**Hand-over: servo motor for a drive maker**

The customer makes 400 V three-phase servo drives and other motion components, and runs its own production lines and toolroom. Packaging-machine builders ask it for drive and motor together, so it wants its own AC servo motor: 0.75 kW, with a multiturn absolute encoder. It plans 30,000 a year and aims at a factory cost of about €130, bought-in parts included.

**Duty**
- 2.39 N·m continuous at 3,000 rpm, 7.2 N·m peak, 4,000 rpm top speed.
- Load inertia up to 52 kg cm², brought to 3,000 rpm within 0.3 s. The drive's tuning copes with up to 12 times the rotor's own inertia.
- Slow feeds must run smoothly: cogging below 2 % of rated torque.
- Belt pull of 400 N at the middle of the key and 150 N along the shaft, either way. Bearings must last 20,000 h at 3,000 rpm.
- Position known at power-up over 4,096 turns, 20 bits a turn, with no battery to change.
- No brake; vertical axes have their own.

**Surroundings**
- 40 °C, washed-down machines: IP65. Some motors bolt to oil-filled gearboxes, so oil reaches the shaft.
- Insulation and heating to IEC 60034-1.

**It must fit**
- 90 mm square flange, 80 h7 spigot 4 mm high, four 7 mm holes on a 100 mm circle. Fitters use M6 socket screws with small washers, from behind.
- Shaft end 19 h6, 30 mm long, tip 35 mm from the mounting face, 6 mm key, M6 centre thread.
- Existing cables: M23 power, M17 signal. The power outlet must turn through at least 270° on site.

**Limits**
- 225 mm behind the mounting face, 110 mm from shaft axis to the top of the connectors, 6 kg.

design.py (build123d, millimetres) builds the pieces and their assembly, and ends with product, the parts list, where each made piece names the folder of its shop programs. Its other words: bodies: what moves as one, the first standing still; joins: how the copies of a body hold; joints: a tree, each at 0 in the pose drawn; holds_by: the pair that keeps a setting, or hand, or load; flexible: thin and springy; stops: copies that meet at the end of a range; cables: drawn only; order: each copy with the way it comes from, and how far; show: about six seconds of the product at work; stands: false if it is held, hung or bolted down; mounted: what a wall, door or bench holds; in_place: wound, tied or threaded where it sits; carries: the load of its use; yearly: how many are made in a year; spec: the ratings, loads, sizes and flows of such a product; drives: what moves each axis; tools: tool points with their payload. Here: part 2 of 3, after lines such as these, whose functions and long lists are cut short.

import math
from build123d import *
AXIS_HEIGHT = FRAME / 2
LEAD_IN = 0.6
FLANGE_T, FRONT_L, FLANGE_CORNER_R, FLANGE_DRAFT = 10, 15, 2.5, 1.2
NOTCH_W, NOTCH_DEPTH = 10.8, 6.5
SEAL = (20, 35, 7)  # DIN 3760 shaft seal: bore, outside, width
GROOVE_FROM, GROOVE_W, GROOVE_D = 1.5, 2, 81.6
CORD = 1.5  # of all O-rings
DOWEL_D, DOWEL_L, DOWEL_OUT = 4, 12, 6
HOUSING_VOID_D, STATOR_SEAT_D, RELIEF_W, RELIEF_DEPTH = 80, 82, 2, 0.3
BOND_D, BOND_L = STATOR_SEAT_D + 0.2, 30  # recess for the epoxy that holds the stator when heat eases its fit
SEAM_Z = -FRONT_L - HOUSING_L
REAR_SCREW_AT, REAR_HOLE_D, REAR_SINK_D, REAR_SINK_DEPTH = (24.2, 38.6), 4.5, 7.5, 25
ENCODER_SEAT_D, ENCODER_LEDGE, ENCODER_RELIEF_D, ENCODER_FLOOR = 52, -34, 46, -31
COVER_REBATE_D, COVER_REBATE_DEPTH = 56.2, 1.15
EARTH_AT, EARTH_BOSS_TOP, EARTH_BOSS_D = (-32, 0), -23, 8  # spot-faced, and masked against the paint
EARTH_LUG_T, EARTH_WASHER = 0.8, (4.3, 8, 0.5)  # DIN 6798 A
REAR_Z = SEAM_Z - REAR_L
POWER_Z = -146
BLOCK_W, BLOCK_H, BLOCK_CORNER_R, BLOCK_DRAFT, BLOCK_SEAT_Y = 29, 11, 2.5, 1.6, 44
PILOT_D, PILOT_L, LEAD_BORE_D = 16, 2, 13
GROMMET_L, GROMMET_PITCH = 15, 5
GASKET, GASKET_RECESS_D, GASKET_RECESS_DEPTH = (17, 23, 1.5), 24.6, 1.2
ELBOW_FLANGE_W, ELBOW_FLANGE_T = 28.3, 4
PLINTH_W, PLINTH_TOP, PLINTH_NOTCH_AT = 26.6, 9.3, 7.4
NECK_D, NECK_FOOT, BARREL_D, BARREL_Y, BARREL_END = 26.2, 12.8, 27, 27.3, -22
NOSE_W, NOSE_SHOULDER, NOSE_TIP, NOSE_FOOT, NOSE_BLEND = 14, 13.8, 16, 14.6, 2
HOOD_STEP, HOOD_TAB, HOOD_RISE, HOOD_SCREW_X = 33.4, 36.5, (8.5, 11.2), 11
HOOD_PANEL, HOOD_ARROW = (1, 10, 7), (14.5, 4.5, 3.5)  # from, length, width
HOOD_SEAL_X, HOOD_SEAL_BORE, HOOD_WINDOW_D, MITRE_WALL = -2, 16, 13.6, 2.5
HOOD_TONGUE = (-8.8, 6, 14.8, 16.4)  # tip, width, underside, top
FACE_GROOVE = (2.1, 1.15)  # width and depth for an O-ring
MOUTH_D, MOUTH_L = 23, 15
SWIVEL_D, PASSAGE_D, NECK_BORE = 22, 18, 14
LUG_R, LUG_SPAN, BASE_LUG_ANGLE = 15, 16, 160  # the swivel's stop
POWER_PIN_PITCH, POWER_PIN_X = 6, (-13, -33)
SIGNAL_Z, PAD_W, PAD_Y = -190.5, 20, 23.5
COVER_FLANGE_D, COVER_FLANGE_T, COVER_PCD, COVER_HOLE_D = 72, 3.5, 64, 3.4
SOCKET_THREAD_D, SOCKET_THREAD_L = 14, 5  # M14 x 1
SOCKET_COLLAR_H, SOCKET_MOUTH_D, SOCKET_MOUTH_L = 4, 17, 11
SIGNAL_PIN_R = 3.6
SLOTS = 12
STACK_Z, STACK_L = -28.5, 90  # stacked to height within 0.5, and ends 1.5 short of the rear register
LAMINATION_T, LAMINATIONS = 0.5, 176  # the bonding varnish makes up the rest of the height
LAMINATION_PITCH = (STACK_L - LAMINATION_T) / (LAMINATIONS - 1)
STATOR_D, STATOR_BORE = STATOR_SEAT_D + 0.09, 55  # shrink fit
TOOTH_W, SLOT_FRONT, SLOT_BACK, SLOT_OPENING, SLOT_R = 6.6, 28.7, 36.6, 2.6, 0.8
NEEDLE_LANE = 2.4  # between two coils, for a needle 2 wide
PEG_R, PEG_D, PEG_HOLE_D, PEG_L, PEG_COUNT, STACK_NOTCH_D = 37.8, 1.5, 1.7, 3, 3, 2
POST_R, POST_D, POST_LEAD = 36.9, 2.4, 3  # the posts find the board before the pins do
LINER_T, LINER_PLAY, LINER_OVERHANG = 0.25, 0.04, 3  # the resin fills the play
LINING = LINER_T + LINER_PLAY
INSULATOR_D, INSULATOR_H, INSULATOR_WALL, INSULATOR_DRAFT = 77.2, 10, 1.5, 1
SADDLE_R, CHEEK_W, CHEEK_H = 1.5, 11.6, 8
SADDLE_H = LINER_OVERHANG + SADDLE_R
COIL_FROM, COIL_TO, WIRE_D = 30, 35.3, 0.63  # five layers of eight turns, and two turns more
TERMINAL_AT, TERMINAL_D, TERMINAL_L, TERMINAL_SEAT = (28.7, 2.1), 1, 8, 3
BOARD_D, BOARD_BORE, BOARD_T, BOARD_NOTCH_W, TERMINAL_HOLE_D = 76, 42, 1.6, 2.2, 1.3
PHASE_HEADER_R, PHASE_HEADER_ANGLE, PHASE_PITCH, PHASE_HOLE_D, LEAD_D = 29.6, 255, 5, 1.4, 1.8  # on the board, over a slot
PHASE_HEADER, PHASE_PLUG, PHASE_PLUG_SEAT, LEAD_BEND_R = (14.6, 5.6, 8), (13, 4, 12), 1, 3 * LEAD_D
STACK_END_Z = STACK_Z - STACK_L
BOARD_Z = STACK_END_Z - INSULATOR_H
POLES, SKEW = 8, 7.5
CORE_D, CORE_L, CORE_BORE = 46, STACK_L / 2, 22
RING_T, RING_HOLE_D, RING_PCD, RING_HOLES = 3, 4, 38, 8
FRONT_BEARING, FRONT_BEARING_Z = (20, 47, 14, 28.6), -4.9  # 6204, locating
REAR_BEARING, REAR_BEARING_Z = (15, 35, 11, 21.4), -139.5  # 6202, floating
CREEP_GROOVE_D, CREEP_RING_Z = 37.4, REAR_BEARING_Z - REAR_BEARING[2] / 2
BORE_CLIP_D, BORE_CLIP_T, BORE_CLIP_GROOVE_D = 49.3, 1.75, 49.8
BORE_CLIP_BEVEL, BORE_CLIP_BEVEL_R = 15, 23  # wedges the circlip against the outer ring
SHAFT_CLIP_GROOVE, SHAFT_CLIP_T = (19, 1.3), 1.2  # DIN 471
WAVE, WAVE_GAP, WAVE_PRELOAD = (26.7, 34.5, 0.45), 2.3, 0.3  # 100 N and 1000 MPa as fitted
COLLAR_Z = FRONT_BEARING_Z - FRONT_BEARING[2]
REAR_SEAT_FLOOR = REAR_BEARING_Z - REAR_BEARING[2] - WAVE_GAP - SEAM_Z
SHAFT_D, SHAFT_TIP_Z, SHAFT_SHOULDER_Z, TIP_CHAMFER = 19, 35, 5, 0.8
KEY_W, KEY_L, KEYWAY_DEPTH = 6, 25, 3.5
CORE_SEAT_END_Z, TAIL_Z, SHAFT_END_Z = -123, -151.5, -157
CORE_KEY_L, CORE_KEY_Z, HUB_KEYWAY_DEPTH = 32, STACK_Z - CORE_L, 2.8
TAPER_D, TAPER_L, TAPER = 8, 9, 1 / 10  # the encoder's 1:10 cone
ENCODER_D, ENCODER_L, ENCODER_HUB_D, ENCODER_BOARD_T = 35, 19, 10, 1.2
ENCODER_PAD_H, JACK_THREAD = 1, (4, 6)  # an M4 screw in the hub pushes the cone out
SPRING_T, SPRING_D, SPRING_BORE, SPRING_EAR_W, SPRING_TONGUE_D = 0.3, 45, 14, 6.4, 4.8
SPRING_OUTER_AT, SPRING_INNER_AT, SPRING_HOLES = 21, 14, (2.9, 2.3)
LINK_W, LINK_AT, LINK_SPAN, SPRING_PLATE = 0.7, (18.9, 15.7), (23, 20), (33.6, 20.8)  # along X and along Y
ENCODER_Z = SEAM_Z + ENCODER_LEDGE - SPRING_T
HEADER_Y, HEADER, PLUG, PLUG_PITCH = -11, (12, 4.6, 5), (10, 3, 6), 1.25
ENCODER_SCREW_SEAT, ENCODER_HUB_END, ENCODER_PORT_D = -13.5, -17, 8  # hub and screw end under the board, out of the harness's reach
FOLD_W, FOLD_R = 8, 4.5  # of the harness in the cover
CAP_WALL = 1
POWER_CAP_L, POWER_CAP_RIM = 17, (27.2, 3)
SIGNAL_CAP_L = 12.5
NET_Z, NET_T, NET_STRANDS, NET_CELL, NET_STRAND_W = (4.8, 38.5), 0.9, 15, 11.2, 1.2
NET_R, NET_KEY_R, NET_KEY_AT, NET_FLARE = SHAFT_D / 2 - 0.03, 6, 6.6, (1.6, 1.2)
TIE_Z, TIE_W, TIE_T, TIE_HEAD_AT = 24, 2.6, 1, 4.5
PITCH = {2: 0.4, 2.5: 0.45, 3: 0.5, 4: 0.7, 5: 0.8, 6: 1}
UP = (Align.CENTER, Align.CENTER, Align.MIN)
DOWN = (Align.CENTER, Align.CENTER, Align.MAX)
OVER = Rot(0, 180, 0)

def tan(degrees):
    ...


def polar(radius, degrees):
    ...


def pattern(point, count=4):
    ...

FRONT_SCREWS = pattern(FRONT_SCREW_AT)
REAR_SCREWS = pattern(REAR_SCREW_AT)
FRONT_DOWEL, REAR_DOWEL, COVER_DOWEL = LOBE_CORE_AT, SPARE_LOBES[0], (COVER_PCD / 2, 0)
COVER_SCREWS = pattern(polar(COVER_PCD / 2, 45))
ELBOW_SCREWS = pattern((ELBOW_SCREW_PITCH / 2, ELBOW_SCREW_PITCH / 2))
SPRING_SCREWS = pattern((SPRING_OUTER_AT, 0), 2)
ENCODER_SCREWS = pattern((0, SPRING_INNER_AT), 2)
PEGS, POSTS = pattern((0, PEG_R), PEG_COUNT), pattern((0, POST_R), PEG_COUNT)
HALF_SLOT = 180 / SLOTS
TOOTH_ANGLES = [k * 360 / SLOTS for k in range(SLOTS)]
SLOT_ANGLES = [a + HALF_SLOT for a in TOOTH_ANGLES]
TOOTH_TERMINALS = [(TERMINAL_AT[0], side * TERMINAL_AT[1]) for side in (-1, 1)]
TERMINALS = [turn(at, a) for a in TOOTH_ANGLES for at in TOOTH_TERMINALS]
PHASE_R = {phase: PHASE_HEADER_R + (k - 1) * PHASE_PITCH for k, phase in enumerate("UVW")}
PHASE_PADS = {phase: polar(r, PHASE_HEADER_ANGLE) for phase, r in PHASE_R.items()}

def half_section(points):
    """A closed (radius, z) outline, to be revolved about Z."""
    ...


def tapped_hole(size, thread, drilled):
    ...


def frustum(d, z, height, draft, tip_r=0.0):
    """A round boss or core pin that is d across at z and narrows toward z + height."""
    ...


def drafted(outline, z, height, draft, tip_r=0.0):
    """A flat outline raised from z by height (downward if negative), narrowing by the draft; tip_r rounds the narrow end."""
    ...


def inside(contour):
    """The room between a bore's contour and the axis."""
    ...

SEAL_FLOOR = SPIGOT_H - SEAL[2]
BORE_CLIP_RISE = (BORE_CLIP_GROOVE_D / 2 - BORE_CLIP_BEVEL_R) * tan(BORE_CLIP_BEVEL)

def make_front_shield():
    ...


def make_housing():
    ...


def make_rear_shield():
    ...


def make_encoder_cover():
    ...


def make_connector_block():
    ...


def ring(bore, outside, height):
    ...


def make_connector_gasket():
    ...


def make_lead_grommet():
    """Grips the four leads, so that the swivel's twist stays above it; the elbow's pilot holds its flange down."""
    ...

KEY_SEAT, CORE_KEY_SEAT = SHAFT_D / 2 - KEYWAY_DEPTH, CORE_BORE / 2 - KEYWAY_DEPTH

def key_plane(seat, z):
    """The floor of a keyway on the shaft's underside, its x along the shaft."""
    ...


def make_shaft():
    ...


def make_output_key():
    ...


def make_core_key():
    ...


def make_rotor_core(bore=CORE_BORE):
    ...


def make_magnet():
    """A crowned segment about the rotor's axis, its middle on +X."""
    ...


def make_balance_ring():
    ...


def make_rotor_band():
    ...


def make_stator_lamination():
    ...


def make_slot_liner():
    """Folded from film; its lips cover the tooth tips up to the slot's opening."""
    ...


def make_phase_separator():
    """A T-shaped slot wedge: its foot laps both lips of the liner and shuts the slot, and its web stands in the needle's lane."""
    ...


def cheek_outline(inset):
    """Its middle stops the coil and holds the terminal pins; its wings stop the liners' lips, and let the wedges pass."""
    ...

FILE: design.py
def make_end_insulator():
    """Lies on the stack's end at z = 0: a saddle and a cheek for each coil, a wall and posts that carry the board, and pegs into the stack."""
    wall_r, lean = INSULATOR_D / 2 - INSULATOR_WALL, INSULATOR_H * tan(INSULATOR_DRAFT)
    with BuildSketch() as hollow:
        with Locations(((COIL_FROM + COIL_TO) / 2 - 0.5, 0)):
            RectangleRounded(COIL_TO - COIL_FROM + 1, TOOTH_W - 2 * INSULATOR_WALL, 0.8)
    with BuildPart() as tooth:
        with BuildSketch(Plane.YZ.offset(STATOR_BORE / 2 + 0.3)) as saddle:
            Rectangle(TOOTH_W, SADDLE_H, align=(Align.CENTER, Align.MIN))
            fillet(saddle.vertices().group_by(Axis.Y)[-1], SADDLE_R)
        extrude(amount=wall_r - STATOR_BORE / 2)
        loft([cheek_outline((z - LINER_OVERHANG) * tan(INSULATOR_DRAFT)).moved(Pos(0, 0, z)) for z in (LINER_OVERHANG, CHEEK_H)], ruled=True)
        add(drafted(hollow.sketch, 0, SADDLE_H - INSULATOR_WALL, 2), mode=Mode.SUBTRACT)
        with Locations(*[(*at, CHEEK_H) for at in TOOTH_TERMINALS]):
            Hole(TERMINAL_D / 2 - 0.02, TERMINAL_SEAT)
    with BuildPart() as insulator:
        revolve(half_section([(wall_r, 0), (INSULATOR_D / 2, 0), (INSULATOR_D / 2 - lean, INSULATOR_H), (wall_r + lean, INSULATOR_H)]), Axis.Z)
        with PolarLocations(0, SLOTS):
            add(tooth.part)
        with Locations(*PEGS):
            add(frustum(PEG_D, 0, -PEG_L, 1))
        with Locations(*POSTS):
            add(frustum(POST_D, 0, INSULATOR_H + BOARD_T + POST_LEAD, INSULATOR_DRAFT, LEAD_IN))
    return insulator.part


def make_terminal_pin():
    with BuildPart() as pin:
        Cylinder(TERMINAL_D / 2, TERMINAL_L, align=UP)
        chamfer(pin.edges().filter_by(GeomType.CIRCLE), 0.3)
    return pin.part


def coil_flank(u):
    """A coil fills its half of the slot, up to the needle's lane."""
    return u * tan(HALF_SLOT) - NEEDLE_LANE / 2 / math.cos(math.radians(HALF_SLOT))


def make_coil():
    """The winding of the tooth on +X, with each end wrapped twice round a terminal pin; its 42 turns are one body"""
    inner_w, inner_l, cheek_top = TOOTH_W + 2 * LINING, STACK_L + 2 * SADDLE_H, -STACK_L / 2 - CHEEK_H
    with BuildPart() as coil:
        for u in (COIL_FROM, COIL_TO):
            build = coil_flank(u) - inner_w / 2
            with BuildSketch(Plane.YZ.offset(u)):
                RectangleRounded(inner_w + 2 * build, inner_l + 2 * build, SADDLE_R + build)
        loft(ruled=True)
        with BuildSketch(Plane.YZ):
            RectangleRounded(inner_w, inner_l, SADDLE_R)
        extrude(amount=STATOR_D, mode=Mode.SUBTRACT)
        for u, v in TOOTH_TERMINALS:
            with BuildSketch(Plane.YZ.offset(u)):
                with Locations((v - math.copysign(WIRE_D, v), cheek_top - WIRE_D / 2 - 0.05)):
                    Circle(WIRE_D / 2)
            extrude(amount=COIL_TO - WIRE_D - u)
            with Locations((u, v, cheek_top)):
                Cylinder(TERMINAL_D / 2 + WIRE_D, 2 * WIRE_D, align=DOWN)
                Cylinder(TERMINAL_D / 2, 2 * WIRE_D, align=DOWN, mode=Mode.SUBTRACT)
    return coil.part


def make_connection_board():
    with BuildPart() as board:
        with BuildSketch():
            Circle(BOARD_D / 2)
            Circle(BOARD_BORE / 2, mode=Mode.SUBTRACT)
            with PolarLocations(POST_R + 1, PEG_COUNT, 90):
                SlotCenterToCenter(2, BOARD_NOTCH_W, mode=Mode.SUBTRACT)
            with Locations(*TERMINALS):
                Circle(TERMINAL_HOLE_D / 2, mode=Mode.SUBTRACT)
            with Locations(*PHASE_PADS.values()):
                Circle(PHASE_HOLE_D / 2, mode=Mode.SUBTRACT)
        extrude(amount=BOARD_T)
    return board.part


def make_phase_header():
    """Stands on the board at z = 0, its poles U, V and W along X; the slot in its wall takes the plug's key."""
    with BuildPart() as header:
        Box(*PHASE_HEADER, align=UP)
        with Locations((0, 0, PHASE_PLUG_SEAT)):
            Box(PHASE_PLUG[0] + 0.1, PHASE_PLUG[1] + 0.1, PHASE_HEADER[2], align=UP, mode=Mode.SUBTRACT)
        with Locations((0, PHASE_HEADER[1] / 2, PHASE_PLUG_SEAT)):
            Box(3.2, PHASE_HEADER[1], PHASE_HEADER[2], align=UP, mode=Mode.SUBTRACT)
        with GridLocations(PHASE_PITCH, 0, len(PHASE_R), 1):
            Cylinder(PHASE_HOLE_D / 2 - 0.15, BOARD_T + 0.6, align=DOWN)
    return header.part


def make_phase_plug():
    with BuildPart() as plug:
        Box(*PHASE_PLUG, align=UP)
        chamfer(plug.edges().group_by(Axis.Z)[0], 0.5)
        with Locations((0, PHASE_PLUG[1] / 2, 1)):
            Box(3, 1.6, PHASE_PLUG[2] - 1, align=UP)
    return plug.part


# Encoder: z = 0 is the face of its two pads


def make_encoder_spring():
    """A flat cross coupling. The ears, on the shield, and the tongues, on the encoder, each sit in the middle of a thin link that spans the stiff plate:
    the links bend for run-out and for growth along the shaft, and carry the torque along their length."""
    outer, inner = [[2 * at + side * LINK_W for at in LINK_AT] for side in (1, -1)]
    with BuildPart() as spring:
        with BuildSketch() as blank:
            Rectangle(*outer)
            Circle(SPRING_D / 2, mode=Mode.INTERSECT)
            Rectangle(LINK_SPAN[0], inner[1], mode=Mode.SUBTRACT)
            Rectangle(inner[0], LINK_SPAN[1], mode=Mode.SUBTRACT)
            Rectangle(*SPRING_PLATE)
            with Locations(*SPRING_SCREWS):
                Circle(SPRING_EAR_W / 2 - 0.4)
            with Locations(*ENCODER_SCREWS):
                Circle(SPRING_TONGUE_D / 2)
            fillet(blank.vertices().filter_by(lambda v: min(abs(v.X), abs(v.Y)) > 0.1), 0.4)
            Circle(SPRING_BORE / 2, mode=Mode.SUBTRACT)
            with Locations(*SPRING_SCREWS):
                Circle(SPRING_HOLES[0] / 2, mode=Mode.SUBTRACT)
            with Locations(*ENCODER_SCREWS):
                Circle(SPRING_HOLES[1] / 2, mode=Mode.SUBTRACT)
        extrude(amount=SPRING_T)
    return spring.part


ENCODER_DISC = (29, -13, 1)  # code disc: diameter, place, thickness
HUB_TIP = SHAFT_END_Z - ENCODER_Z + TAPER_L - 1


def make_encoder_body():
    r, hub_r, face, step = ENCODER_D / 2, ENCODER_HUB_D / 2 + 0.03, -ENCODER_PAD_H, ENCODER_DISC[1] + 4
    with BuildPart() as body:
        revolve(half_section([(hub_r, face), (r - 0.8, face), (r, face - 0.8), (r, -ENCODER_L), (r - 2, -ENCODER_L), (r - 2, step), (hub_r, step)]), Axis.Z)
        with Locations(*ENCODER_SCREWS):
            Cylinder(SPRING_TONGUE_D / 2, ENCODER_PAD_H, align=DOWN)
            add(tapped_hole(2, 5, 6), mode=Mode.SUBTRACT)
    return body.part


def make_encoder_hub():
    r, cone, (disc_d, disc_z, disc_t) = ENCODER_HUB_D / 2, SHAFT_END_Z - ENCODER_Z, ENCODER_DISC
    end, face, step = ENCODER_HUB_END, 0.05 - ENCODER_PAD_H, disc_z + 4
    jack_r, jack_end = JACK_THREAD[0] / 2, HUB_TIP - JACK_THREAD[1]
    with BuildPart() as hub:
        revolve(half_section([(jack_r, HUB_TIP), ((TAPER_D - TAPER * (HUB_TIP - cone)) / 2, HUB_TIP), ((TAPER_D + TAPER) / 2, cone - 1), (r + 1, cone - 1), (r + 1, face), (r, face),
                              (r, step - 0.05), (r + 2, step - 0.05), (r + 2, disc_z), (disc_d / 2, disc_z), (disc_d / 2, disc_z - disc_t), (r, disc_z - disc_t), (r, end),
                              (3, end), (3, ENCODER_SCREW_SEAT), (jack_r + 0.1, ENCODER_SCREW_SEAT), (jack_r + 0.1, jack_end), (jack_r, jack_end)]), Axis.Z)
    return hub.part


def make_encoder_board():
    """The encoder's own board, with its chips and the keyed header."""
    back = -ENCODER_L - ENCODER_BOARD_T
    with BuildPart() as board:
        with Locations((0, 0, back)):
            add(ring(ENCODER_PORT_D, ENCODER_D, ENCODER_BOARD_T))
        with Locations((0, 11.5, back)):
            Box(7, 7, 1, align=DOWN)
        with Locations((-11.5, 1, back), (11.5, 1, back)):
            Box(4, 5, 1.5, align=DOWN)
        with Locations((0, HEADER_Y, back)):
            Box(*HEADER, align=DOWN)
        with Locations((0, HEADER_Y, back - 1)):
            Box(PLUG[0] + 0.1, PLUG[1] + 0.1, HEADER[2], align=DOWN, mode=Mode.SUBTRACT)
        with Locations((0, HEADER_Y + PLUG[1] / 2, back - 1)):
            Box(2.2, HEADER[1] - PLUG[1] + 1, HEADER[2], align=DOWN, mode=Mode.SUBTRACT)
    return board.part


def make_harness_plug():
    with BuildPart() as plug:
        Box(*PLUG, align=DOWN)
        chamfer(plug.edges().group_by(Axis.Z)[-1], 0.3)
        with Locations((0, PLUG[1] / 2, -0.5)):
            Box(2, 1.6, PLUG[2] - 0.5, align=DOWN)
    return plug.part


# Power elbow: z = 0 is its flange's underside, and its mouth looks along -X

BARREL = Plane((0, 0, BARREL_Y), x_dir=(0, 1, 0), z_dir=(-1, 0, 0))
MITRE = Plane((HOOD_SEAL_X, 0, BARREL_Y + HOOD_SEAL_X), x_dir=(0, 1, 0), z_dir=(-1, 0, 1))
HOOD_SCREW_Z = BARREL_Y + BARREL_D / 2 - 0.45


def swivel_contour(play):
    r = SWIVEL_D / 2 + play
    return [(r, NECK_FOOT), (r, 9 + play), (r + 0.8, 9 + play), (r + 0.8, 7.5 - play), (r, 7.5 - play), (r, 5 - play)]


def lug(angle, bottom, top):
    with BuildPart() as part:
        revolve(half_section([(NECK_D / 2 + 0.1, bottom), (LUG_R, bottom), (LUG_R, top), (NECK_D / 2 + 0.1, top)]).rotate(Axis.Z, angle - LUG_SPAN / 2), Axis.Z, LUG_SPAN)
    return part.part


def make_elbow_base():
    with BuildPart() as base:
        with BuildSketch():
            RectangleRounded(ELBOW_FLANGE_W, ELBOW_FLANGE_W, BLOCK_CORNER_R - 0.3)
        extrude(amount=ELBOW_FLANGE_T)
        with BuildSketch(Plane.XY.offset(ELBOW_FLANGE_T)):
            Rectangle(PLINTH_W, 2 * PLINTH_NOTCH_AT)
            Rectangle(2 * PLINTH_NOTCH_AT, PLINTH_W)
        extrude(amount=PLINTH_TOP - ELBOW_FLANGE_T)
        Cylinder(NECK_D / 2, NECK_FOOT, align=UP)
        add(lug(BASE_LUG_ANGLE, PLINTH_TOP - 1, NECK_FOOT + 0.6))
        Cylinder(PILOT_D / 2 - 0.1, PILOT_L, align=DOWN)
        revolve(inside(swivel_contour(0.03)), Axis.Z, mode=Mode.SUBTRACT)
        Hole(LEAD_BORE_D / 2)
        with Locations(*ELBOW_SCREWS):
            Hole(3.2 / 2)
    return base.part


def elbow_plan():
    """The neck, with the nose that takes the hood's screw."""
    with BuildSketch() as plan:
        with BuildLine():
            Polyline((NOSE_SHOULDER, NOSE_W / 2), (0, NOSE_W / 2), (0, -NOSE_W / 2), (NOSE_SHOULDER, -NOSE_W / 2))
            ThreePointArc((NOSE_SHOULDER, -NOSE_W / 2), (NOSE_TIP, 0), (NOSE_SHOULDER, NOSE_W / 2))
        make_face()
        Circle(NECK_D / 2)
        fillet(plan.vertices().filter_by_position(Axis.X, 1, NOSE_SHOULDER + 0.1).filter_by(lambda v: abs(v.Y) > 1), NOSE_BLEND)
    return plan.sketch


def hood_side():
    """All that lies on the hood's side of the mitred seam."""
    r, far = BARREL_D / 2 + 0.2, 2 * BARREL_D
    with BuildPart() as side:
        with BuildSketch(Plane.XZ):
            Polygon((-r, BARREL_Y - r), (HOOD_STEP - BARREL_Y, HOOD_STEP), (HOOD_RISE[0], HOOD_STEP), (HOOD_RISE[1], HOOD_TAB), (far, HOOD_TAB), (far, far), (-far, far),
                    (-far, BARREL_Y - r), align=None)
        extrude(amount=BARREL_D, both=True)
    return side.part


def hood_tongue(play=0.0):
    """Hooks into the neck under the mouth, so that a pull on the cable doesn't lever the seam open."""
    tip, width, bottom, top = HOOD_TONGUE
    with BuildPart() as tongue:
        with Locations((tip + play, 0, (bottom + top) / 2)):
            Box(tip + NECK_D / 2 + 1, width + 2 * play, top - bottom + 2 * play, align=(Align.MAX, Align.CENTER, Align.CENTER))
    return tongue.part


def elbow_passage():
    """The bores of neck and barrel meet in a round window of the mitre, inside the O-ring."""
    with BuildPart() as upright:
        Cylinder(NECK_BORE / 2, BARREL_Y + 4.5, align=UP)
        split(bisect_by=MITRE.offset(-MITRE_WALL), keep=Keep.BOTTOM)
    with BuildPart() as passage:
        with Locations(BARREL.offset(-2)):
            Cylinder(PASSAGE_D / 2, 2 - BARREL_END, align=UP)
        split(bisect_by=MITRE.offset(MITRE_WALL), keep=Keep.TOP)
        with Locations(MITRE):
            Cylinder(HOOD_WINDOW_D / 2, 2 * MITRE_WALL + 0.4)
        add(upright.part)
    return passage.part


def make_elbow_neck():
    with BuildPart() as neck:
        extrude(elbow_plan().moved(Pos(0, 0, NOSE_FOOT)), HOOD_TAB - NOSE_FOOT, dir=(0, 0, 1))
        with Locations((0, 0, NECK_FOOT)):
            Cylinder(NECK_D / 2, NOSE_FOOT - NECK_FOOT, align=UP)
        revolve(inside(swivel_contour(0)), Axis.Z)
        add(lug(0, PLINTH_TOP + 1.2, NOSE_FOOT))
        add(hood_side(), mode=Mode.SUBTRACT)
        add(elbow_passage(), mode=Mode.SUBTRACT)
        add(hood_tongue(0.03), mode=Mode.SUBTRACT)
        with Locations(MITRE.offset(-FACE_GROOVE[1])):
            add(ring(HOOD_SEAL_BORE + CORD - FACE_GROOVE[0], HOOD_SEAL_BORE + CORD + FACE_GROOVE[0], CORD), mode=Mode.SUBTRACT)
        with Locations((HOOD_SCREW_X, 0, HOOD_TAB + 1)):
            add(tapped_hole(3, 9, 10), mode=Mode.SUBTRACT)
    return neck.part


def make_elbow_hood():
    with BuildSketch() as plan:
        add(elbow_plan())
        with Locations((5, 0)):
            Rectangle(2 * BARREL_D, 2 * BARREL_D, align=(Align.MAX, Align.CENTER))
    with BuildPart() as hood:
        with Locations(BARREL.offset(-NOSE_TIP - 1)):
            Cylinder(BARREL_D / 2, NOSE_TIP + 1 - BARREL_END, align=UP)
        chamfer(hood.edges().filter_by(GeomType.CIRCLE).sort_by(Axis.X)[0], 0.6)
        extrude(plan.sketch, 2 * BARREL_D, dir=(0, 0, 1), mode=Mode.INTERSECT)
        add(hood_side(), mode=Mode.INTERSECT)
        add(hood_tongue())
        add(elbow_passage(), mode=Mode.SUBTRACT)
        with Locations((HOOD_SCREW_X, 0, HOOD_SCREW_Z)):
            CounterSinkHole(3.2 / 2, 6.8 / 2, counter_sink_angle=90)
            Cylinder(6.8 / 2, 1, align=UP, mode=Mode.SUBTRACT)
        # shallow panel on top, and the arrow that a plug is lined up with
        with BuildPart(mode=Mode.SUBTRACT):
            with Locations(BARREL):
                add(ring(BARREL_D - 0.7, BARREL_D + 2, -BARREL_END))
            with BuildSketch(Plane.XY.offset(BARREL_Y)):
                with Locations((-HOOD_PANEL[0] - HOOD_PANEL[1] / 2, 0)):
                    RectangleRounded(*HOOD_PANEL[1:], 0.6)
                start, length, width = HOOD_ARROW
                Polygon((-start, -width / 2), (-start, width / 2), (-start - length, 0), align=None)
            extrude(amount=BARREL_D, mode=Mode.INTERSECT)
    return hood.part


def make_power_mouth():
    with BuildPart() as mouth:
        revolve(half_section([(PASSAGE_D / 2, 0), (MOUTH_D / 2, 0), (MOUTH_D / 2, MOUTH_L - 5), (MOUTH_D / 2 - 0.7, MOUTH_L - 4.3), (MOUTH_D / 2 - 0.7, MOUTH_L),
                              (PASSAGE_D / 2 + 1, MOUTH_L), (PASSAGE_D / 2 + 1, 3), (PASSAGE_D / 2, 3)]), Axis.Z)
        with Locations((0, PASSAGE_D / 2 + 0.6, 2)):
            Box(2, 1.6, MOUTH_L - 4, align=UP)
    return mouth.part


POWER_PINS = pattern((POWER_PIN_PITCH / 2, POWER_PIN_PITCH / 2))
SIGNAL_PINS = [(0, 0), *pattern((SIGNAL_PIN_R, 0), 7)]


def contact_insert(d, length, pins, pin_d):
    with BuildPart() as insert:
        Cylinder(d / 2, length, align=UP)
        with Locations(*pins):
            Hole(pin_d / 2)
    return insert.part


def contact(d, length):
    with BuildPart() as pin:
        Cylinder(d / 2, length, align=UP)
        fillet(pin.edges().group_by(Axis.Z)[-1], d * 0.4)
    return pin.part


def make_power_insert():
    return contact_insert(PASSAGE_D, 9, POWER_PINS, 2)


def make_power_pin():
    return contact(2, POWER_PIN_X[0] - POWER_PIN_X[1])


# Signal socket: z = 0 is its seat on the cover

SOCKET_BORE, SIGNAL_PIN_Z = 11, (-4.5, 12)


def make_signal_socket():
    top, r = SOCKET_COLLAR_H + SOCKET_MOUTH_L, SOCKET_THREAD_D / 2
    with BuildPart() as socket:
        revolve(half_section([(SOCKET_BORE / 2, -SOCKET_THREAD_L), (r - 0.6, -SOCKET_THREAD_L), (r, 0.6 - SOCKET_THREAD_L), (r, 1.15), (r + 2.1, 1.15), (r + 2.1, 0), (PAD_W / 2, 0),
                              (PAD_W / 2, SOCKET_COLLAR_H), (SOCKET_MOUTH_D / 2, SOCKET_COLLAR_H), (SOCKET_MOUTH_D / 2, top - 0.6), (SOCKET_MOUTH_D / 2 - 0.6, top),
                              (SOCKET_BORE / 2 + 1.5, top), (SOCKET_BORE / 2 + 1.5, SOCKET_COLLAR_H + 1), (SOCKET_BORE / 2, SOCKET_COLLAR_H + 1)]), Axis.Z)
        with Locations((0, SOCKET_BORE / 2 + 1.3, SOCKET_COLLAR_H)):
            Box(1.5, 1.2, SOCKET_MOUTH_L - 2, align=UP)
    return socket.part


def make_signal_insert():
    return contact_insert(SOCKET_BORE, 8, SIGNAL_PINS, 1)


def make_signal_pin():
    return contact(1, SIGNAL_PIN_Z[1] - SIGNAL_PIN_Z[0])


# Shipping protection


def dust_cap(bore, length, rim_d, rim_l):
    with BuildPart() as cap:
        revolve(half_section([(bore / 2, 0), (rim_d / 2, 0), (rim_d / 2, rim_l), (bore / 2 + CAP_WALL, rim_l + 0.5), (bore / 2 + CAP_WALL, length), (0, length),
                              (0, length - CAP_WALL), (bore / 2, length - CAP_WALL)]), Axis.Z)
        fillet(cap.edges().group_by(Axis.Z)[-1], 0.8)
    return cap.part


def make_power_cap():
    return dust_cap(MOUTH_D - 0.06, POWER_CAP_L, *POWER_CAP_RIM)


def make_signal_cap():
    return dust_cap(SOCKET_MOUTH_D - 0.06, SIGNAL_CAP_L, PAD_W + 0.2, SIGNAL_CAP_L - 3.5)


NET_FLANK = math.degrees(math.acos((NET_R - NET_KEY_R) / NET_KEY_AT))


def wrap_outline(grow):
    """Round the shaft and over its key."""
    (x0, y0), (x1, y1) = polar(NET_R + grow, NET_FLANK - 90), polar(NET_KEY_R + grow, NET_FLANK - 90)
    y1 -= NET_KEY_AT
    with BuildSketch() as outline:
        with BuildLine():
            ThreePointArc((x0, y0), (0, NET_R + grow), (-x0, y0))
            Line((-x0, y0), (-x1, y1))
            ThreePointArc((-x1, y1), (0, -NET_KEY_AT - NET_KEY_R - grow), (x1, y1))
            Line((x1, y1), (x0, y0))
        make_face()
    return outline.sketch


def make_shaft_net():
    """A sleeve of diamond mesh, drawn onto the shaft by the tie at z = 0."""
    root, tip = NET_Z[0] - TIE_Z, NET_Z[1] - TIE_Z
    stations = [(root, NET_FLARE[0]), (-TIE_W, 0), (TIE_W, 0), (tip, NET_FLARE[1])]
    width = 2 * math.pi * (NET_R + NET_T) / NET_STRANDS
    scale_by = 1 - NET_STRAND_W / width
    with BuildPart() as windows:
        for row in range(round(2 * (tip - root) / NET_CELL) + 1):
            for k in range(NET_STRANDS):
                way = polar(1, (k + row % 2 / 2) * 360 / NET_STRANDS)
                x, y = way[0] * (NET_R - 0.8), way[1] * (NET_R - 0.8) + (NET_R - NET_KEY_AT - NET_KEY_R) / 2
                with BuildSketch(Plane((x, y, tip - 0.3 - row * NET_CELL / 2), x_dir=(0, 0, 1), z_dir=(*way, 0))):
                    Polygon((-scale_by * NET_CELL / 2, 0), (0, -scale_by * width / 2), (scale_by * NET_CELL / 2, 0), (0, scale_by * width / 2), align=None)
        extrude(amount=6)
    with BuildPart() as net:
        for wall, mode in ((NET_T, Mode.ADD), (0, Mode.SUBTRACT)):
            loft([wrap_outline(flare + wall).moved(Pos(0, 0, z)) for z, flare in stations], ruled=True, mode=mode)
        add(windows.part, mode=Mode.SUBTRACT)
    return net.part


def make_cable_tie():
    with BuildPart() as head:
        Box(4, 4.6, 4.8)
        fillet(head.edges().filter_by(Axis.X), 0.8)
        with Locations((2.7, 0.6, 0)):
            Box(3, TIE_T, TIE_W)
    with BuildPart() as tie:
        with BuildSketch():
            add(wrap_outline(NET_T + TIE_T))
            add(wrap_outline(NET_T), mode=Mode.SUBTRACT)
        extrude(amount=TIE_W / 2, both=True)
        with Locations(Rot(0, 0, 270 - NET_FLANK) * Pos(NET_R + NET_T + 2.3, TIE_HEAD_AT)):
            add(head.part)
    return tie.part


# Standard parts


def socket_screw(size, length):
    head_d, key = {2: (3.8, 1.5), 3: (5.5, 2.5), 4: (7, 3), 5: (8.5, 4)}[size]
    with BuildPart() as screw:
        Cylinder(head_d / 2, size, align=UP)
        chamfer(screw.edges().group_by(Axis.Z)[-1], size * 0.08)
        Cylinder(size / 2, length, align=DOWN)
        chamfer(screw.edges().group_by(Axis.Z)[0], size * 0.12)
        with BuildSketch(Plane.XY.offset(size)):
            RegularPolygon(key / 2, 6, major_radius=False)
        extrude(amount=-size * 0.55, mode=Mode.SUBTRACT)
    return screw.part


def pan_screw(size, length):
    head_d, head_h = {2.5: (5, 2.1), 3: (5.6, 2.4), 4: (8, 3.1)}[size]
    with BuildPart() as screw:
        Cylinder(head_d / 2, head_h, align=UP)
        fillet(screw.edges().group_by(Axis.Z)[-1], head_h / 2)
        Cylinder(size / 2, length, align=DOWN)
        chamfer(screw.edges().group_by(Axis.Z)[0], size * 0.12)
        with BuildSketch(Plane.XY.offset(head_h)):
            Rectangle(size, size / 4)
            Rectangle(size / 4, size)
        extrude(amount=-head_h * 0.55, mode=Mode.SUBTRACT)
    return screw.part


def make_hood_screw():
    with BuildPart() as screw:
        revolve(inside([(3.36, 0), (1.5, -1.86), (1.5, -9.7), (1.2, -10)]), Axis.Z)
        with BuildSketch():
            RegularPolygon(1, 6, major_radius=False)
        extrude(amount=-1.3, mode=Mode.SUBTRACT)
    return screw.part


def make_dowel():
    with BuildPart() as dowel:
        Cylinder(DOWEL_D / 2, DOWEL_L, align=UP)
        chamfer(dowel.edges().filter_by(GeomType.CIRCLE), 0.4)
    return dowel.part


def ball_row(bore, outside):
    """Radius of the pitch circle and of a ball."""
    return (bore + outside) / 4, (outside - bore) * 0.145


def bearing_inner(bore, outside, width, shoulder):
    pitch_r, ball_r = ball_row(bore, outside)
    with BuildPart() as race:
        add(ring(bore, shoulder, width))
        chamfer(race.edges().filter_by(GeomType.CIRCLE).group_by(SortBy.RADIUS)[0], LEAD_IN)
        with Locations((0, 0, width / 2)):
            Torus(pitch_r, ball_r + 0.02, mode=Mode.SUBTRACT)
    return race.part


def bearing_outer(bore, outside, width, shoulder):
    """The outer ring and both seals, with the row of balls as a torus"""
    pitch_r, ball_r = ball_row(bore, outside)
    lip, land = shoulder / 2 + 0.05, pitch_r + 0.6 * ball_r
    half = [(outside / 2, LEAD_IN), (outside / 2 - LEAD_IN, 0), (land + 1, 0), (land + 1, 0.3), (lip, 0.3), (lip, 1.5), (land, 1.5)]
    with BuildPart() as race:
        revolve(half_section([*half, *[(r, width - z) for r, z in half[::-1]]]), Axis.Z)
        with Locations((0, 0, width / 2)):
            Torus(pitch_r, ball_r)
    return race.part


def circlip(groove_d, back, ends, lug_d, hole_d, thickness, way):
    """way is 1 for a ring on a shaft and -1 for one in a bore."""
    r = groove_d / 2
    lugs = [polar(r + way * (lug_d / 2 + 0.2), -90 + side * math.degrees((lug_d / 2 + 1 + 2 * (way < 0)) / r)) for side in (-1, 1)]
    with BuildPart() as clip:
        with BuildSketch():
            circles = [((0, 0), r), ((0, way * (back - ends) / 2), r + way * (back + ends) / 2)][::-way]
            for (centre, radius), mode in zip(circles, (Mode.ADD, Mode.SUBTRACT)):
                with Locations(centre):
                    Circle(radius, mode=mode)
            with Locations((0, -r)):
                Rectangle(2 * abs(lugs[0][0]), r, mode=Mode.SUBTRACT)
            with Locations(*lugs):
                Circle(lug_d / 2)
                Circle(hole_d / 2, mode=Mode.SUBTRACT)
        extrude(amount=thickness)
    return clip.part


def make_bore_circlip():
    with BuildPart() as clip:
        add(circlip(BORE_CLIP_D, 4.4, 2.4, 5.6, 2.5, BORE_CLIP_T, -1))
        revolve(half_section([(BORE_CLIP_BEVEL_R, 0), (BORE_CLIP_GROOVE_D / 2, 0), (BORE_CLIP_GROOVE_D / 2, BORE_CLIP_RISE)]), Axis.Z, mode=Mode.SUBTRACT)
    return clip.part


def make_shaft_circlip():
    return circlip(SHAFT_CLIP_GROOVE[0], 2.6, 1.5, 3.8, 2, SHAFT_CLIP_T, 1)


def make_wave_spring():
    """Three waves, 3.2 high when free; drawn pressed to a few tenths over its gap"""
    bore, outside, thickness = WAVE
    rise, steps = WAVE_GAP + WAVE_PRELOAD - thickness, 12
    with BuildPart() as wave:
        for k in range(steps + 1):
            with BuildSketch(Plane.XZ.rotated((0, 0, k * 120 / steps))):
                with Locations(((bore + outside) / 4, thickness / 2 + rise * (1 - math.cos(2 * math.pi * k / steps)) / 2)):
                    Rectangle((outside - bore) / 2, thickness)
        loft()
    with BuildPart() as spring:
        with PolarLocations(0, 3):
            add(wave.part)
    return spring.part

def make_shaft_seal():
    """z = 0 is its closed back; the spring's side is open toward the driven machine."""
    lip, r, width = SEAL[0] / 2 - 0.15, SEAL[1] / 2, SEAL[2]
    with BuildPart() as seal:
        revolve(half_section([(lip + 0.2, 0), (r - 0.4, 0), (r + 0.03, 0.8), (r + 0.03, width), (r - 1.5, width), (r - 1.5, 1.8), (lip + 2.2, 1.8), (lip + 1.4, 3.6), (lip + 1.4, width - 1.2),
                              (lip + 2, width - 0.9), (lip + 2, width - 0.4), (lip + 0.9, width - 0.4), (lip, width - 2), (lip + 0.8, 2.4), (lip + 0.8, 1)]), Axis.Z)
        with Locations((0, 0, width - 2.1)):
            Torus(lip + 2.1, 0.85)
    return seal.part


def o_ring(bore):
    with BuildPart() as torus:
        Torus((bore + CORD) / 2, CORD / 2)
    return torus.part


def make_earth_washer():
    """Its twisted teeth are drawn pressed flat"""
    bore, outside, thickness = EARTH_WASHER
    with BuildPart() as washer:
        with BuildSketch():
            Circle(outside / 2)
            Circle(bore / 2, mode=Mode.SUBTRACT)
            with PolarLocations(outside / 2, 11):
                Rectangle(2, 0.3, mode=Mode.SUBTRACT)
        extrude(amount=thickness)
    return washer.part


def make_earth_lug():
    with BuildPart() as terminal:
        with BuildSketch():
            Circle(4)
            Rectangle(3.4, 8, align=(Align.CENTER, Align.MIN))
            Circle(4.3 / 2, mode=Mode.SUBTRACT)
        extrude(amount=EARTH_LUG_T)
        with BuildSketch(Plane((0, 6, 1.7), z_dir=(0, 1, 0))):
            Circle(1.6)
            Circle(LEAD_D / 2, mode=Mode.SUBTRACT)
        extrude(amount=5)
    return terminal.part


# Placing

MOTOR = Plane((0, 0, AXIS_HEIGHT), x_dir=(0, 1, 0), z_dir=(1, 0, 0)).location
BLOCK_TOP = AXIS_HEIGHT + BLOCK_SEAT_Y + BLOCK_H
BLOCK = Pos(POWER_Z, 0, BLOCK_TOP - BLOCK_H)
ELBOW = Pos(POWER_Z, 0, BLOCK_TOP)
SOCKET = Pos(SIGNAL_Z, 0, AXIS_HEIGHT + PAD_Y)
STACK_MIDDLE = STACK_Z - STACK_L / 2
CORE_Z = (STACK_Z - CORE_L / 2, STACK_END_Z + CORE_L / 2)
MAGNET_ANGLES = [side * SKEW / 2 + k * 360 / POLES for side in (1, -1) for k in range(POLES)]
PLUG_Z = ENCODER_Z - ENCODER_L - ENCODER_BOARD_T - 1


def at(z, xy=(0, 0), angle=0):
    """A place at station z, turned about the motor's axis."""
    return MOTOR * Rot(0, 0, angle) * Pos(*xy, z)


BOARD = at(BOARD_Z) * OVER
PHASE_SOCKET = BOARD * Rot(0, 0, PHASE_HEADER_ANGLE) * Pos(PHASE_HEADER_R, 0, BOARD_T)
LUG_Z = SEAM_Z + EARTH_BOSS_TOP + EARTH_WASHER[2]


def along_barrel(x, xy=(0, 0)):
    return ELBOW * BARREL.location * Pos(*xy, -x)


def point(z, xy=(0, 0)):
    return [z, xy[0], xy[1] + AXIS_HEIGHT]


if __name__ == "__main__":
    lamination, liner, separator, coil, insulator = make_stator_lamination(), make_slot_liner(), make_phase_separator(), make_coil(), make_end_insulator()
    core, magnet, balance_ring, gasket = make_rotor_core(), make_magnet(), make_balance_ring(), make_connector_gasket()
    power_pin, signal_pin, register_seal = make_power_pin(), make_signal_pin(), o_ring(81)
    front_screw, rear_screw, cover_screw, elbow_screw = socket_screw(5, 20), socket_screw(4, 25), socket_screw(3, 10), pan_screw(3, 20)
    spring_screw, encoder_screw, terminal_pin, dowel = pan_screw(2.5, 5), socket_screw(2, 4), make_terminal_pin(), make_dowel()
    assembly = Compound(children=[
        at(-FRONT_L) * make_housing(),  # Housing-1
        at(0) * make_front_shield(),  # Front shield-1
        at(SEAM_Z) * make_rear_shield(),  # Rear shield-1
        at(REAR_Z) * make_encoder_cover(),  # Encoder cover-1
        BLOCK * make_connector_block(),  # Connector block-1
        *[at(STACK_Z - LAMINATION_T - k * LAMINATION_PITCH) * lamination for k in range(LAMINATIONS)],  # Stator lamination
        *[at(STACK_MIDDLE, angle=a) * liner for a in SLOT_ANGLES],  # Slot liner
        at(STACK_Z, angle=180 / PEG_COUNT) * insulator,  # End insulator-1
        at(STACK_END_Z) * OVER * insulator,  # End insulator-2
        *[at(STACK_END_Z - CHEEK_H + TERMINAL_SEAT, xy) * OVER * terminal_pin for xy in TERMINALS],  # Terminal pin
        *[at(STACK_MIDDLE, angle=a) * coil for a in TOOTH_ANGLES],  # Coil
        *[at(STACK_MIDDLE, (SLOT_FRONT + LINING, 0), a) * Rot(0, 90, 0) * separator for a in SLOT_ANGLES],  # Phase separator
        BOARD * make_connection_board(),  # Connection board-1
        PHASE_SOCKET * make_phase_header(),  # Phase header-1
        PHASE_SOCKET * Pos(0, 0, PHASE_PLUG_SEAT) * make_phase_plug(),  # Phase plug-1
        at(0) * make_shaft(),  # Shaft-1
        MOTOR * key_plane(CORE_KEY_SEAT, CORE_KEY_Z).location * make_core_key(),  # Core key-1
        MOTOR * key_plane(KEY_SEAT, SHAFT_TIP_Z - KEY_L / 2).location * make_output_key(),  # Output key-1
        at(CORE_Z[0]) * core,  # Rotor core-1
        at(CORE_Z[1]) * OVER * core,  # Rotor core-2
        *[at(CORE_Z[k // POLES], angle=a) * magnet for k, a in enumerate(MAGNET_ANGLES)],  # Magnet
        *[at(z) * balance_ring for z in (STACK_Z, STACK_END_Z - RING_T)],  # Balance ring
        at(STACK_END_Z - RING_T) * make_rotor_band(),  # Rotor band-1
        at(COLLAR_Z) * bearing_inner(*FRONT_BEARING),  # Front bearing inner-1
        at(COLLAR_Z) * bearing_outer(*FRONT_BEARING),  # Front bearing outer-1
        at(REAR_BEARING_Z - REAR_BEARING[2]) * bearing_inner(*REAR_BEARING),  # Rear bearing inner-1
        at(REAR_BEARING_Z - REAR_BEARING[2]) * bearing_outer(*REAR_BEARING),  # Rear bearing outer-1
        at(COLLAR_Z - BORE_CLIP_T) * make_bore_circlip(),  # Bore circlip-1
        at(FRONT_BEARING_Z) * make_shaft_circlip(),  # Shaft circlip-1
        at(SEAM_Z + REAR_SEAT_FLOOR - WAVE_PRELOAD / 2) * make_wave_spring(),  # Wave spring-1
        at(SEAL_FLOOR) * make_shaft_seal(),  # Shaft seal-1
        *[at(z) * register_seal for z in (-FRONT_L - GROOVE_FROM - GROOVE_W / 2, SEAM_Z + GROOVE_FROM + GROOVE_W / 2)],  # Shield O-ring
        at(REAR_Z + COVER_REBATE_DEPTH / 2) * o_ring(ENCODER_SEAT_D),  # Cover O-ring-1
        at(CREEP_RING_Z) * o_ring(REAR_BEARING[1]),  # Bearing O-ring-1
        at(DOWEL_OUT - FRONT_L, FRONT_DOWEL) * OVER * dowel,  # Dowel-1
        at(SEAM_Z - DOWEL_OUT, REAR_DOWEL) * dowel,  # Dowel-2
        at(REAR_Z - COVER_FLANGE_T, COVER_DOWEL) * dowel,  # Dowel-3
        *[at(-NOTCH_DEPTH, xy) * front_screw for xy in FRONT_SCREWS],  # Front screw
        *[at(REAR_Z + REAR_SINK_DEPTH, xy) * OVER * rear_screw for xy in REAR_SCREWS],  # Rear screw
        *[at(REAR_Z - COVER_FLANGE_T, xy) * OVER * cover_screw for xy in COVER_SCREWS],  # Cover screw
        at(SEAM_Z + EARTH_BOSS_TOP, EARTH_AT) * make_earth_washer(),  # Earth washer-1
        at(LUG_Z, EARTH_AT) * make_earth_lug(),  # Earth lug-1
        at(LUG_Z + EARTH_LUG_T, EARTH_AT) * pan_screw(4, 8),  # Earth screw-1
        at(ENCODER_Z) * make_encoder_spring(),  # Encoder spring-1
        at(ENCODER_Z) * make_encoder_body(),  # Encoder body-1
        at(ENCODER_Z) * make_encoder_board(),  # Encoder board-1
        at(ENCODER_Z) * make_encoder_hub(),  # Encoder hub-1
        at(ENCODER_Z + ENCODER_SCREW_SEAT) * OVER * socket_screw(3, 30),  # Centre screw-1
        *[at(ENCODER_Z + SPRING_T, xy) * encoder_screw for xy in ENCODER_SCREWS],  # Encoder screw
        *[at(ENCODER_Z, xy) * OVER * spring_screw for xy in SPRING_SCREWS],  # Spring screw
        at(PLUG_Z, (0, HEADER_Y)) * make_harness_plug(),  # Harness plug-1
        SOCKET * make_signal_socket(),  # Signal socket-1
        SOCKET * Pos(0, 0, -3) * make_signal_insert(),  # Signal insert-1
        *[SOCKET * Pos(*xy, SIGNAL_PIN_Z[0]) * signal_pin for xy in SIGNAL_PINS],  # Signal pin
        SOCKET * Pos(0, 0, 1.15 / 2) * o_ring(SOCKET_THREAD_D),  # Socket O-ring-1
        SOCKET * Pos(0, 0, SOCKET_COLLAR_H) * make_signal_cap(),  # Signal cap-1
        *[BLOCK * Pos(0, 0, z + (GASKET_RECESS_DEPTH - GASKET[2]) / 2) * gasket for z in (0, BLOCK_H - GASKET_RECESS_DEPTH)],  # Connector gasket
        BLOCK * make_lead_grommet(),  # Lead grommet-1
        ELBOW * make_elbow_base(),  # Elbow base-1
        ELBOW * make_elbow_neck(),  # Elbow neck-1
        ELBOW * make_elbow_hood(),  # Elbow hood-1
        ELBOW * MITRE.offset(-FACE_GROOVE[1] / 2).location * o_ring(HOOD_SEAL_BORE),  # Hood O-ring-1
        along_barrel(BARREL_END) * make_power_mouth(),  # Power mouth-1
        along_barrel(BARREL_END + 6) * make_power_insert(),  # Power insert-1
        *[along_barrel(POWER_PIN_X[0], xy) * power_pin for xy in POWER_PINS],  # Power pin
        ELBOW * Pos(HOOD_SCREW_X, 0, HOOD_SCREW_Z - 0.04) * make_hood_screw(),  # Hood screw-1
        *[ELBOW * Pos(*xy, ELBOW_FLANGE_T) * elbow_screw for xy in ELBOW_SCREWS],  # Elbow screw
        along_barrel(BARREL_END) * make_power_cap(),  # Power cap-1
        at(TIE_Z) * make_shaft_net(),  # Shaft net-1
        at(TIE_Z) * make_cable_tie(),  # Cable tie-1
    ])


def copies(name, count):
    return [f"{name}-{k + 1}" for k in range(count)]


def put(names, way, travel):
    return {"put": [names] if isinstance(names, str) else names, "from": way, "travel": travel}


def bought(name, material, finish, grams, **more):
    return {"bought": name, "material": material, "finish": finish, "grams": grams, **more}


def thread(male, d, start, end, pitch=None):
    return {"male": male, "d": d, "pitch": pitch or PITCH[d], "from": list(start), "to": list(end)}


FRONT, REAR, TOP, BELOW = [1, 0, 0], [-1, 0, 0], [0, 0, 1], [0, 0, -1]
PAINT = "#4c4b47 paint"
STACK, COILS, LINERS, SEPARATORS = copies("Stator lamination", LAMINATIONS), copies("Coil", SLOTS), copies("Slot liner", SLOTS), copies("Phase separator", SLOTS)
MAGNETS, POWER_CONTACTS, SIGNAL_CONTACTS = copies("Magnet", 2 * POLES), copies("Power pin", len(POWER_PINS)), copies("Signal pin", len(SIGNAL_PINS))
FROM_MIDDLE = {a: abs(k - (LAMINATIONS - 1) / 2) * LAMINATION_PITCH for k, a in enumerate(STACK)}
TERMINAL_PINS = copies("Terminal pin", len(TERMINALS))
ENCODER = "absolute encoder size 35, 20 bit x 4096 turns, 5 V 0.5 W, 1:10 taper shaft with M4 back-off thread"
SWIVEL = "M23 angled flange receptacle, swivel base with friction detent, IP67"
HOOD = "M23 receptacle hood for that base, with 4-pole crimp insert, 630 V 28 A, IP67"
SIGNAL = "M17 signal receptacle with 8-pole pin insert, 60 V 3 A, IP67"
SWIVEL_RANGE = [BASE_LUG_ANGLE - 360 + LUG_SPAN, BASE_LUG_ANGLE - LUG_SPAN]


def power_lead(finish, pin, end):
    """From the back of a power pin, through the mitre's window and the hole under it in the grommet, to its end inside the rear shield."""
    pin_y, pin_z, grommet_top = pin[0], BLOCK_TOP + BARREL_Y - pin[1], BLOCK_TOP - PILOT_L
    hole = [v * GROMMET_PITCH / POWER_PIN_PITCH for v in (-pin[1], pin_y)]
    window = (ELBOW * MITRE.location * Pos(hole[1], -hole[0])).position
    return {"d": LEAD_D, "finish": finish, "through": [
        ["elbow", [POWER_Z + POWER_PIN_X[0], pin_y, pin_z], FRONT],
        ["elbow", list(window), list(-MITRE.z_dir)],
        ["elbow", [POWER_Z + hole[0], hole[1], BLOCK_TOP + NECK_FOOT], BELOW],
        *[["frame", [POWER_Z + hole[0], hole[1], z], BELOW] for z in (grommet_top, grommet_top - GROMMET_L)],
        *end]}


def phase_lead(finish, pin, phase, entry, entry_z):
    """Runs half round the bearing's hub to its own pole of the plug: 85 mm or more, so that the shield can be held 40 mm off while a finger seats the plug."""
    r = PHASE_R[phase]
    pole = (PHASE_SOCKET * Pos(r - PHASE_HEADER_R, 0, PHASE_PLUG_SEAT + PHASE_PLUG[2])).position
    last, last_z = math.degrees(math.atan2(pole.Z - AXIS_HEIGHT, pole.Y) + LEAD_BEND_R / r), pole.X - LEAD_BEND_R
    steps = [(entry + (last - entry) * k / 4, entry_z + (last_z - entry_z) * k / 4) for k in range(5)]
    loop = [["frame", point(z, polar(r, angle)), [0, *polar(1, angle - 90)]] for angle, z in steps]
    return power_lead(finish, pin, [*loop, ["frame", list(pole), FRONT]])


def signal_wire(finish, place, pin):
    """Folded twice between plug and pin: 70 mm, so that the cover can be held 45 mm off while a finger seats the plug."""
    start = point(PLUG_Z - PLUG[2], ((place - 2.5) * PLUG_PITCH, HEADER_Y))
    end = [SIGNAL_Z + pin[0], pin[1], AXIS_HEIGHT + PAD_Y + SIGNAL_PIN_Z[0]]
    layer, folds = start[0] - 3 - (5 - place) * PLUG_PITCH, []
    for side, y in ((1, HEADER_Y), (-1, HEADER_Y + 2 * FOLD_R)):
        folds += [["frame", point(layer, (side * FOLD_W, y)), [0, side, 0]], ["frame", point(layer, (side * (FOLD_W + FOLD_R), y + FOLD_R)), TOP],
                  ["frame", point(layer, (side * FOLD_W, y + 2 * FOLD_R)), [0, -side, 0]]]
    return {"d": 0.8, "finish": finish, "through": [["frame", start, REAR], *folds, ["frame", end, TOP]]}


product = {
    "name": "AC servo motor 0.75 kW",
    "yearly": 30000,
    "pieces": {
        "Housing": {"folder": "housing", "material": "aluminium 6063-T6", "finish": PAINT},
        "Front shield": {"folder": "front_shield", "material": "aluminium A380", "finish": "aluminium"},
        "Rear shield": {"folder": "rear_shield", "material": "aluminium A380", "finish": PAINT},
        "Encoder cover": {"folder": "encoder_cover", "material": "aluminium A380", "finish": PAINT},
        "Connector block": {"folder": "connector_block", "material": "aluminium A380", "finish": "#3a3936 paint"},
        "Connector gasket": {"folder": "connector_gasket", "material": "rubber NBR", "finish": "black rubber"},
        "Stator lamination": {"folder": "stator_lamination", "material": "electrical steel M400-50A", "finish": "steel"},
        "Slot liner": {"folder": "slot_liner", "material": "PET", "finish": "#e9e2c8 plastic", "flexible": True},  # DMD laminate of class 155 on oriented polyester film
        "Phase separator": {"folder": "phase_separator", "material": "PBT-GF30 V0", "finish": "#e6dcc0 plastic"},
        "End insulator": {"folder": "end_insulator", "material": "PBT-GF30 V0", "finish": "#e6dcc0 plastic"},
        "Connection board": {"folder": "connection_board", "material": "FR4", "finish": "green plastic"},
        "Shaft": {"folder": "shaft", "material": "steel C45", "finish": "steel"},
        "Rotor core": {"folder": "rotor_core", "material": "sintered steel", "finish": "steel"},
        "Balance ring": {"folder": "balance_ring", "material": "brass C260", "finish": "brass"},
        "Encoder spring": {"folder": "encoder_spring", "material": "stainless spring steel 301", "finish": "stainless steel"},
        "Coil": bought("enamelled copper winding wire 0.56 grade 2, 42 turns", "copper", "copper", 20),
        "Terminal pin": bought("knurled press-in terminal pin 1 x 8, tinned", "brass", "tin", 0.05),
        "Phase header": bought("keyed 3-pole board header, 5 mm pitch, 600 V 10 A", "PA6-GF30 V0", "white plastic", 1),
        "Phase plug": bought("keyed 3-pole crimp plug, 5 mm pitch, 600 V 10 A", "PA6-GF30 V0", "white plastic", 1.2),
        "Magnet": bought("NdFeB N38SH arc magnet R23 x 3.5 x 45, nickel plated", "NdFeB", "nickel", 15.9),
        "Rotor band": bought("aramid roving in epoxy, 0.3 thick", "aramid", "#d8b84a plastic", 7, flexible=True),  # flexible while it is wound; it cures hard
        "Core key": bought("parallel key DIN 6885 A 6x6x32", "steel", "steel", 8.7),
        "Output key": bought("parallel key DIN 6885 AB 6x6x25", "steel", "steel", 6.9),
        "Front bearing inner": {"bought": "BEARING 6204"},
        "Front bearing outer": {"bought": "BEARING 6204"},
        "Rear bearing inner": {"bought": "BEARING 6202"},
        "Rear bearing outer": {"bought": "BEARING 6202"},
        "Bore circlip": bought("bevelled circlip for a 47 bore, 1.75 thick, 15 degrees", "spring steel", "blackened steel", 7, flexible=True),
        "Shaft circlip": bought("circlip DIN 471 20x1.2", "spring steel", "blackened steel", 1.3, flexible=True),
        "Wave spring": bought("wave spring for 35 mm bearings, 3.2 free, 110 N/mm", "spring steel", "blackened steel", 1.3, flexible=True),
        "Shaft seal": bought("shaft seal DIN 3760 AS 20x35x7 NBR", "rubber NBR", "black rubber", 7),
        "Shield O-ring": {"bought": "ORING 81x1.5"},
        "Cover O-ring": {"bought": "ORING 52x1.5"},
        "Socket O-ring": {"bought": "ORING 14x1.5"},
        "Bearing O-ring": {"bought": "ORING 35x1.5"},
        "Hood O-ring": {"bought": "ORING 16x1.5"},
        "Dowel": {"bought": "ISO2338 4x12"},
        # the screws come with a locking patch (DIN 267-27); it isn't drawn
        "Front screw": {"bought": "ISO4762 M5x20", "finish": "blackened steel"},
        "Rear screw": {"bought": "ISO4762 M4x25", "finish": "blackened steel"},
        "Cover screw": {"bought": "ISO4762 M3x10", "finish": "blackened steel"},
        "Centre screw": {"bought": "ISO4762 M3x30"},
        "Encoder screw": {"bought": "ISO4762 M2x4"},
        "Spring screw": {"bought": "ISO7045 M2.5x5"},
        "Earth washer": bought("toothed lock washer DIN 6798 A 4.3", "spring steel", "zinc steel", 0.1),
        "Earth screw": {"bought": "ISO7045 M4x8"},
        "Elbow screw": {"bought": "ISO7045 M3x20", "finish": PAINT},
        "Hood screw": {"bought": "ISO10642 M3x10", "finish": PAINT},
        "Lead grommet": bought("four-hole cable grommet 13 x 15 for 1.8 mm leads", "silicone", "black rubber", 2.2),
        "Earth lug": bought("crimp ring terminal M4 for 0.75 mm2", "copper", "tin", 0.6),
        "Encoder body": bought(ENCODER, "aluminium", "aluminium", 32, threads=[thread(False, 2, (*xy, 0), (*xy, -5)) for xy in ENCODER_SCREWS]),
        "Encoder board": bought(ENCODER, "FR4", "green plastic", 4),
        "Encoder hub": bought(ENCODER, "stainless steel", "stainless steel", 18, threads=[thread(False, JACK_THREAD[0], (0, 0, HUB_TIP), (0, 0, HUB_TIP - JACK_THREAD[1]))]),
        "Harness plug": bought("keyed 6-pole crimp plug, 1.25 pitch", "PA6", "white plastic", 0.3),
        "Signal socket": bought(SIGNAL, "brass", PAINT, 16, threads=[thread(True, SOCKET_THREAD_D, (0, 0, 0), (0, 0, -SOCKET_THREAD_L), 1)]),
        "Signal insert": bought(SIGNAL, "PBT-GF30 V0", "black plastic", 1),
        "Signal pin": bought(SIGNAL, "brass", "gold", 0.1),
        "Elbow base": bought(SWIVEL, "zinc", PAINT, 28),
        "Elbow neck": bought(SWIVEL, "zinc", PAINT, 42, threads=[thread(False, 3, (HOOD_SCREW_X, 0, HOOD_TAB), (HOOD_SCREW_X, 0, HOOD_TAB - 8))]),
        "Elbow hood": bought(HOOD, "zinc", PAINT, 42),
        "Power mouth": bought(HOOD, "brass", "nickel", 12),
        "Power insert": bought(HOOD, "PBT-GF30 V0", "black plastic", 3),
        "Power pin": bought(HOOD, "brass", "gold", 0.5),
        "Power cap": bought("dust cap for M23", "LDPE", "#f3f3ef plastic", 1.9),
        "Signal cap": bought("dust cap for M17", "LDPE", "#f3f3ef plastic", 1.2),
        "Shaft net": bought("protective mesh sleeve for 15 to 25 mm", "LDPE", "#1238b0 plastic", 0.9, flexible=True),
        "Cable tie": bought("cable tie 2.5 x 100", "PA6", "#f0f0f0 plastic", 0.3, flexible=True),
    },
    "bodies": {
        "frame": ["Housing-1"],
        "rotor": ["Shaft-1", "Core key-1", "Output key-1", *copies("Rotor core", 2), *MAGNETS, *copies("Balance ring", 2), "Rotor band-1", "Front bearing inner-1",
                  "Rear bearing inner-1", "Shaft circlip-1", "Encoder hub-1", "Centre screw-1", "Shaft net-1", "Cable tie-1"],
        "elbow": ["Elbow neck-1", "Elbow hood-1", "Hood O-ring-1", "Power mouth-1", "Power insert-1", *POWER_CONTACTS, "Hood screw-1", "Power cap-1"],
    },
    "joins": [
        *[[a, b, "glue"] for a, b in zip(STACK, STACK[1:])],  # self-bonding varnish
        *[[a, "Housing-1", "press"] for a in STACK[round(RELIEF_W / LAMINATION_T):] if FROM_MIDDLE[a] > (BOND_L + LAMINATION_T) / 2 + LEAD_IN],  # shrunk in, and keyed by the tab
        *[[a, "Housing-1", "glue"] for a in STACK if FROM_MIDDLE[a] < (BOND_L - LAMINATION_T) / 2],  # one-part epoxy for 155 C, cured at 120 C, so that the housing presses on it in use
        *[[a, STACK[0], "glue"] for a in (*LINERS, "End insulator-1")],  # impregnating resin, as are the next four
        ["End insulator-2", STACK[-1], "glue"],
        *[[a, "End insulator-1", "glue"] for a in COILS],
        *[[a, b, "glue"] for a, b in zip(SEPARATORS, LINERS)],
        ["Connection board-1", "End insulator-2", "glue"],
        *[[a, "End insulator-2", "press"] for a in TERMINAL_PINS],
        *[[a, COILS[k // 2], "solder"] for k, a in enumerate(TERMINAL_PINS)],
        *[[a, "Connection board-1", "solder"] for a in (*TERMINAL_PINS, "Phase header-1")],
        *[[a, "Shaft-1", "press"] for a in ("Core key-1", "Output key-1", "Front bearing inner-1", "Rear bearing inner-1")],
        *[[a, "Shaft-1", "glue"] for a in (*copies("Rotor core", 2), *copies("Balance ring", 2))],  # retaining compound for 175 C, as is the next
        ["Front bearing outer-1", "Front shield-1", "glue"],
        *[[a, b, "press"] for a, b in zip(copies("Dowel", 3), ("Housing-1", "Housing-1", "Rear shield-1"))],
        *[[a, f"Rotor core-{k // POLES + 1}", "glue"] for k, a in enumerate(MAGNETS)],
        *[["Rotor band-1", a, "glue"] for a in copies("Balance ring", 2)],
        ["Bore circlip-1", "Front shield-1", "snap"],  # both circlips are sprung into their grooves with pliers
        ["Shaft circlip-1", "Shaft-1", "snap"],
        ["Shaft seal-1", "Front shield-1", "press"],
        ["Lead grommet-1", "Connector block-1", "press"],
        ["Harness plug-1", "Encoder board-1", "press"],  # both plugs are held by their contacts and a friction latch
        ["Phase plug-1", "Phase header-1", "press"],
        ["Power cap-1", "Power mouth-1", "press"],  # both caps are drawn as stretched over their threads, and pull off by hand
        ["Signal cap-1", "Signal socket-1", "press"],
        ["Shaft net-1", "Shaft-1", "press"],  # drawn tight by the tie; both come off before the motor runs
        ["Cable tie-1", "Shaft net-1", "tie"],
    ],
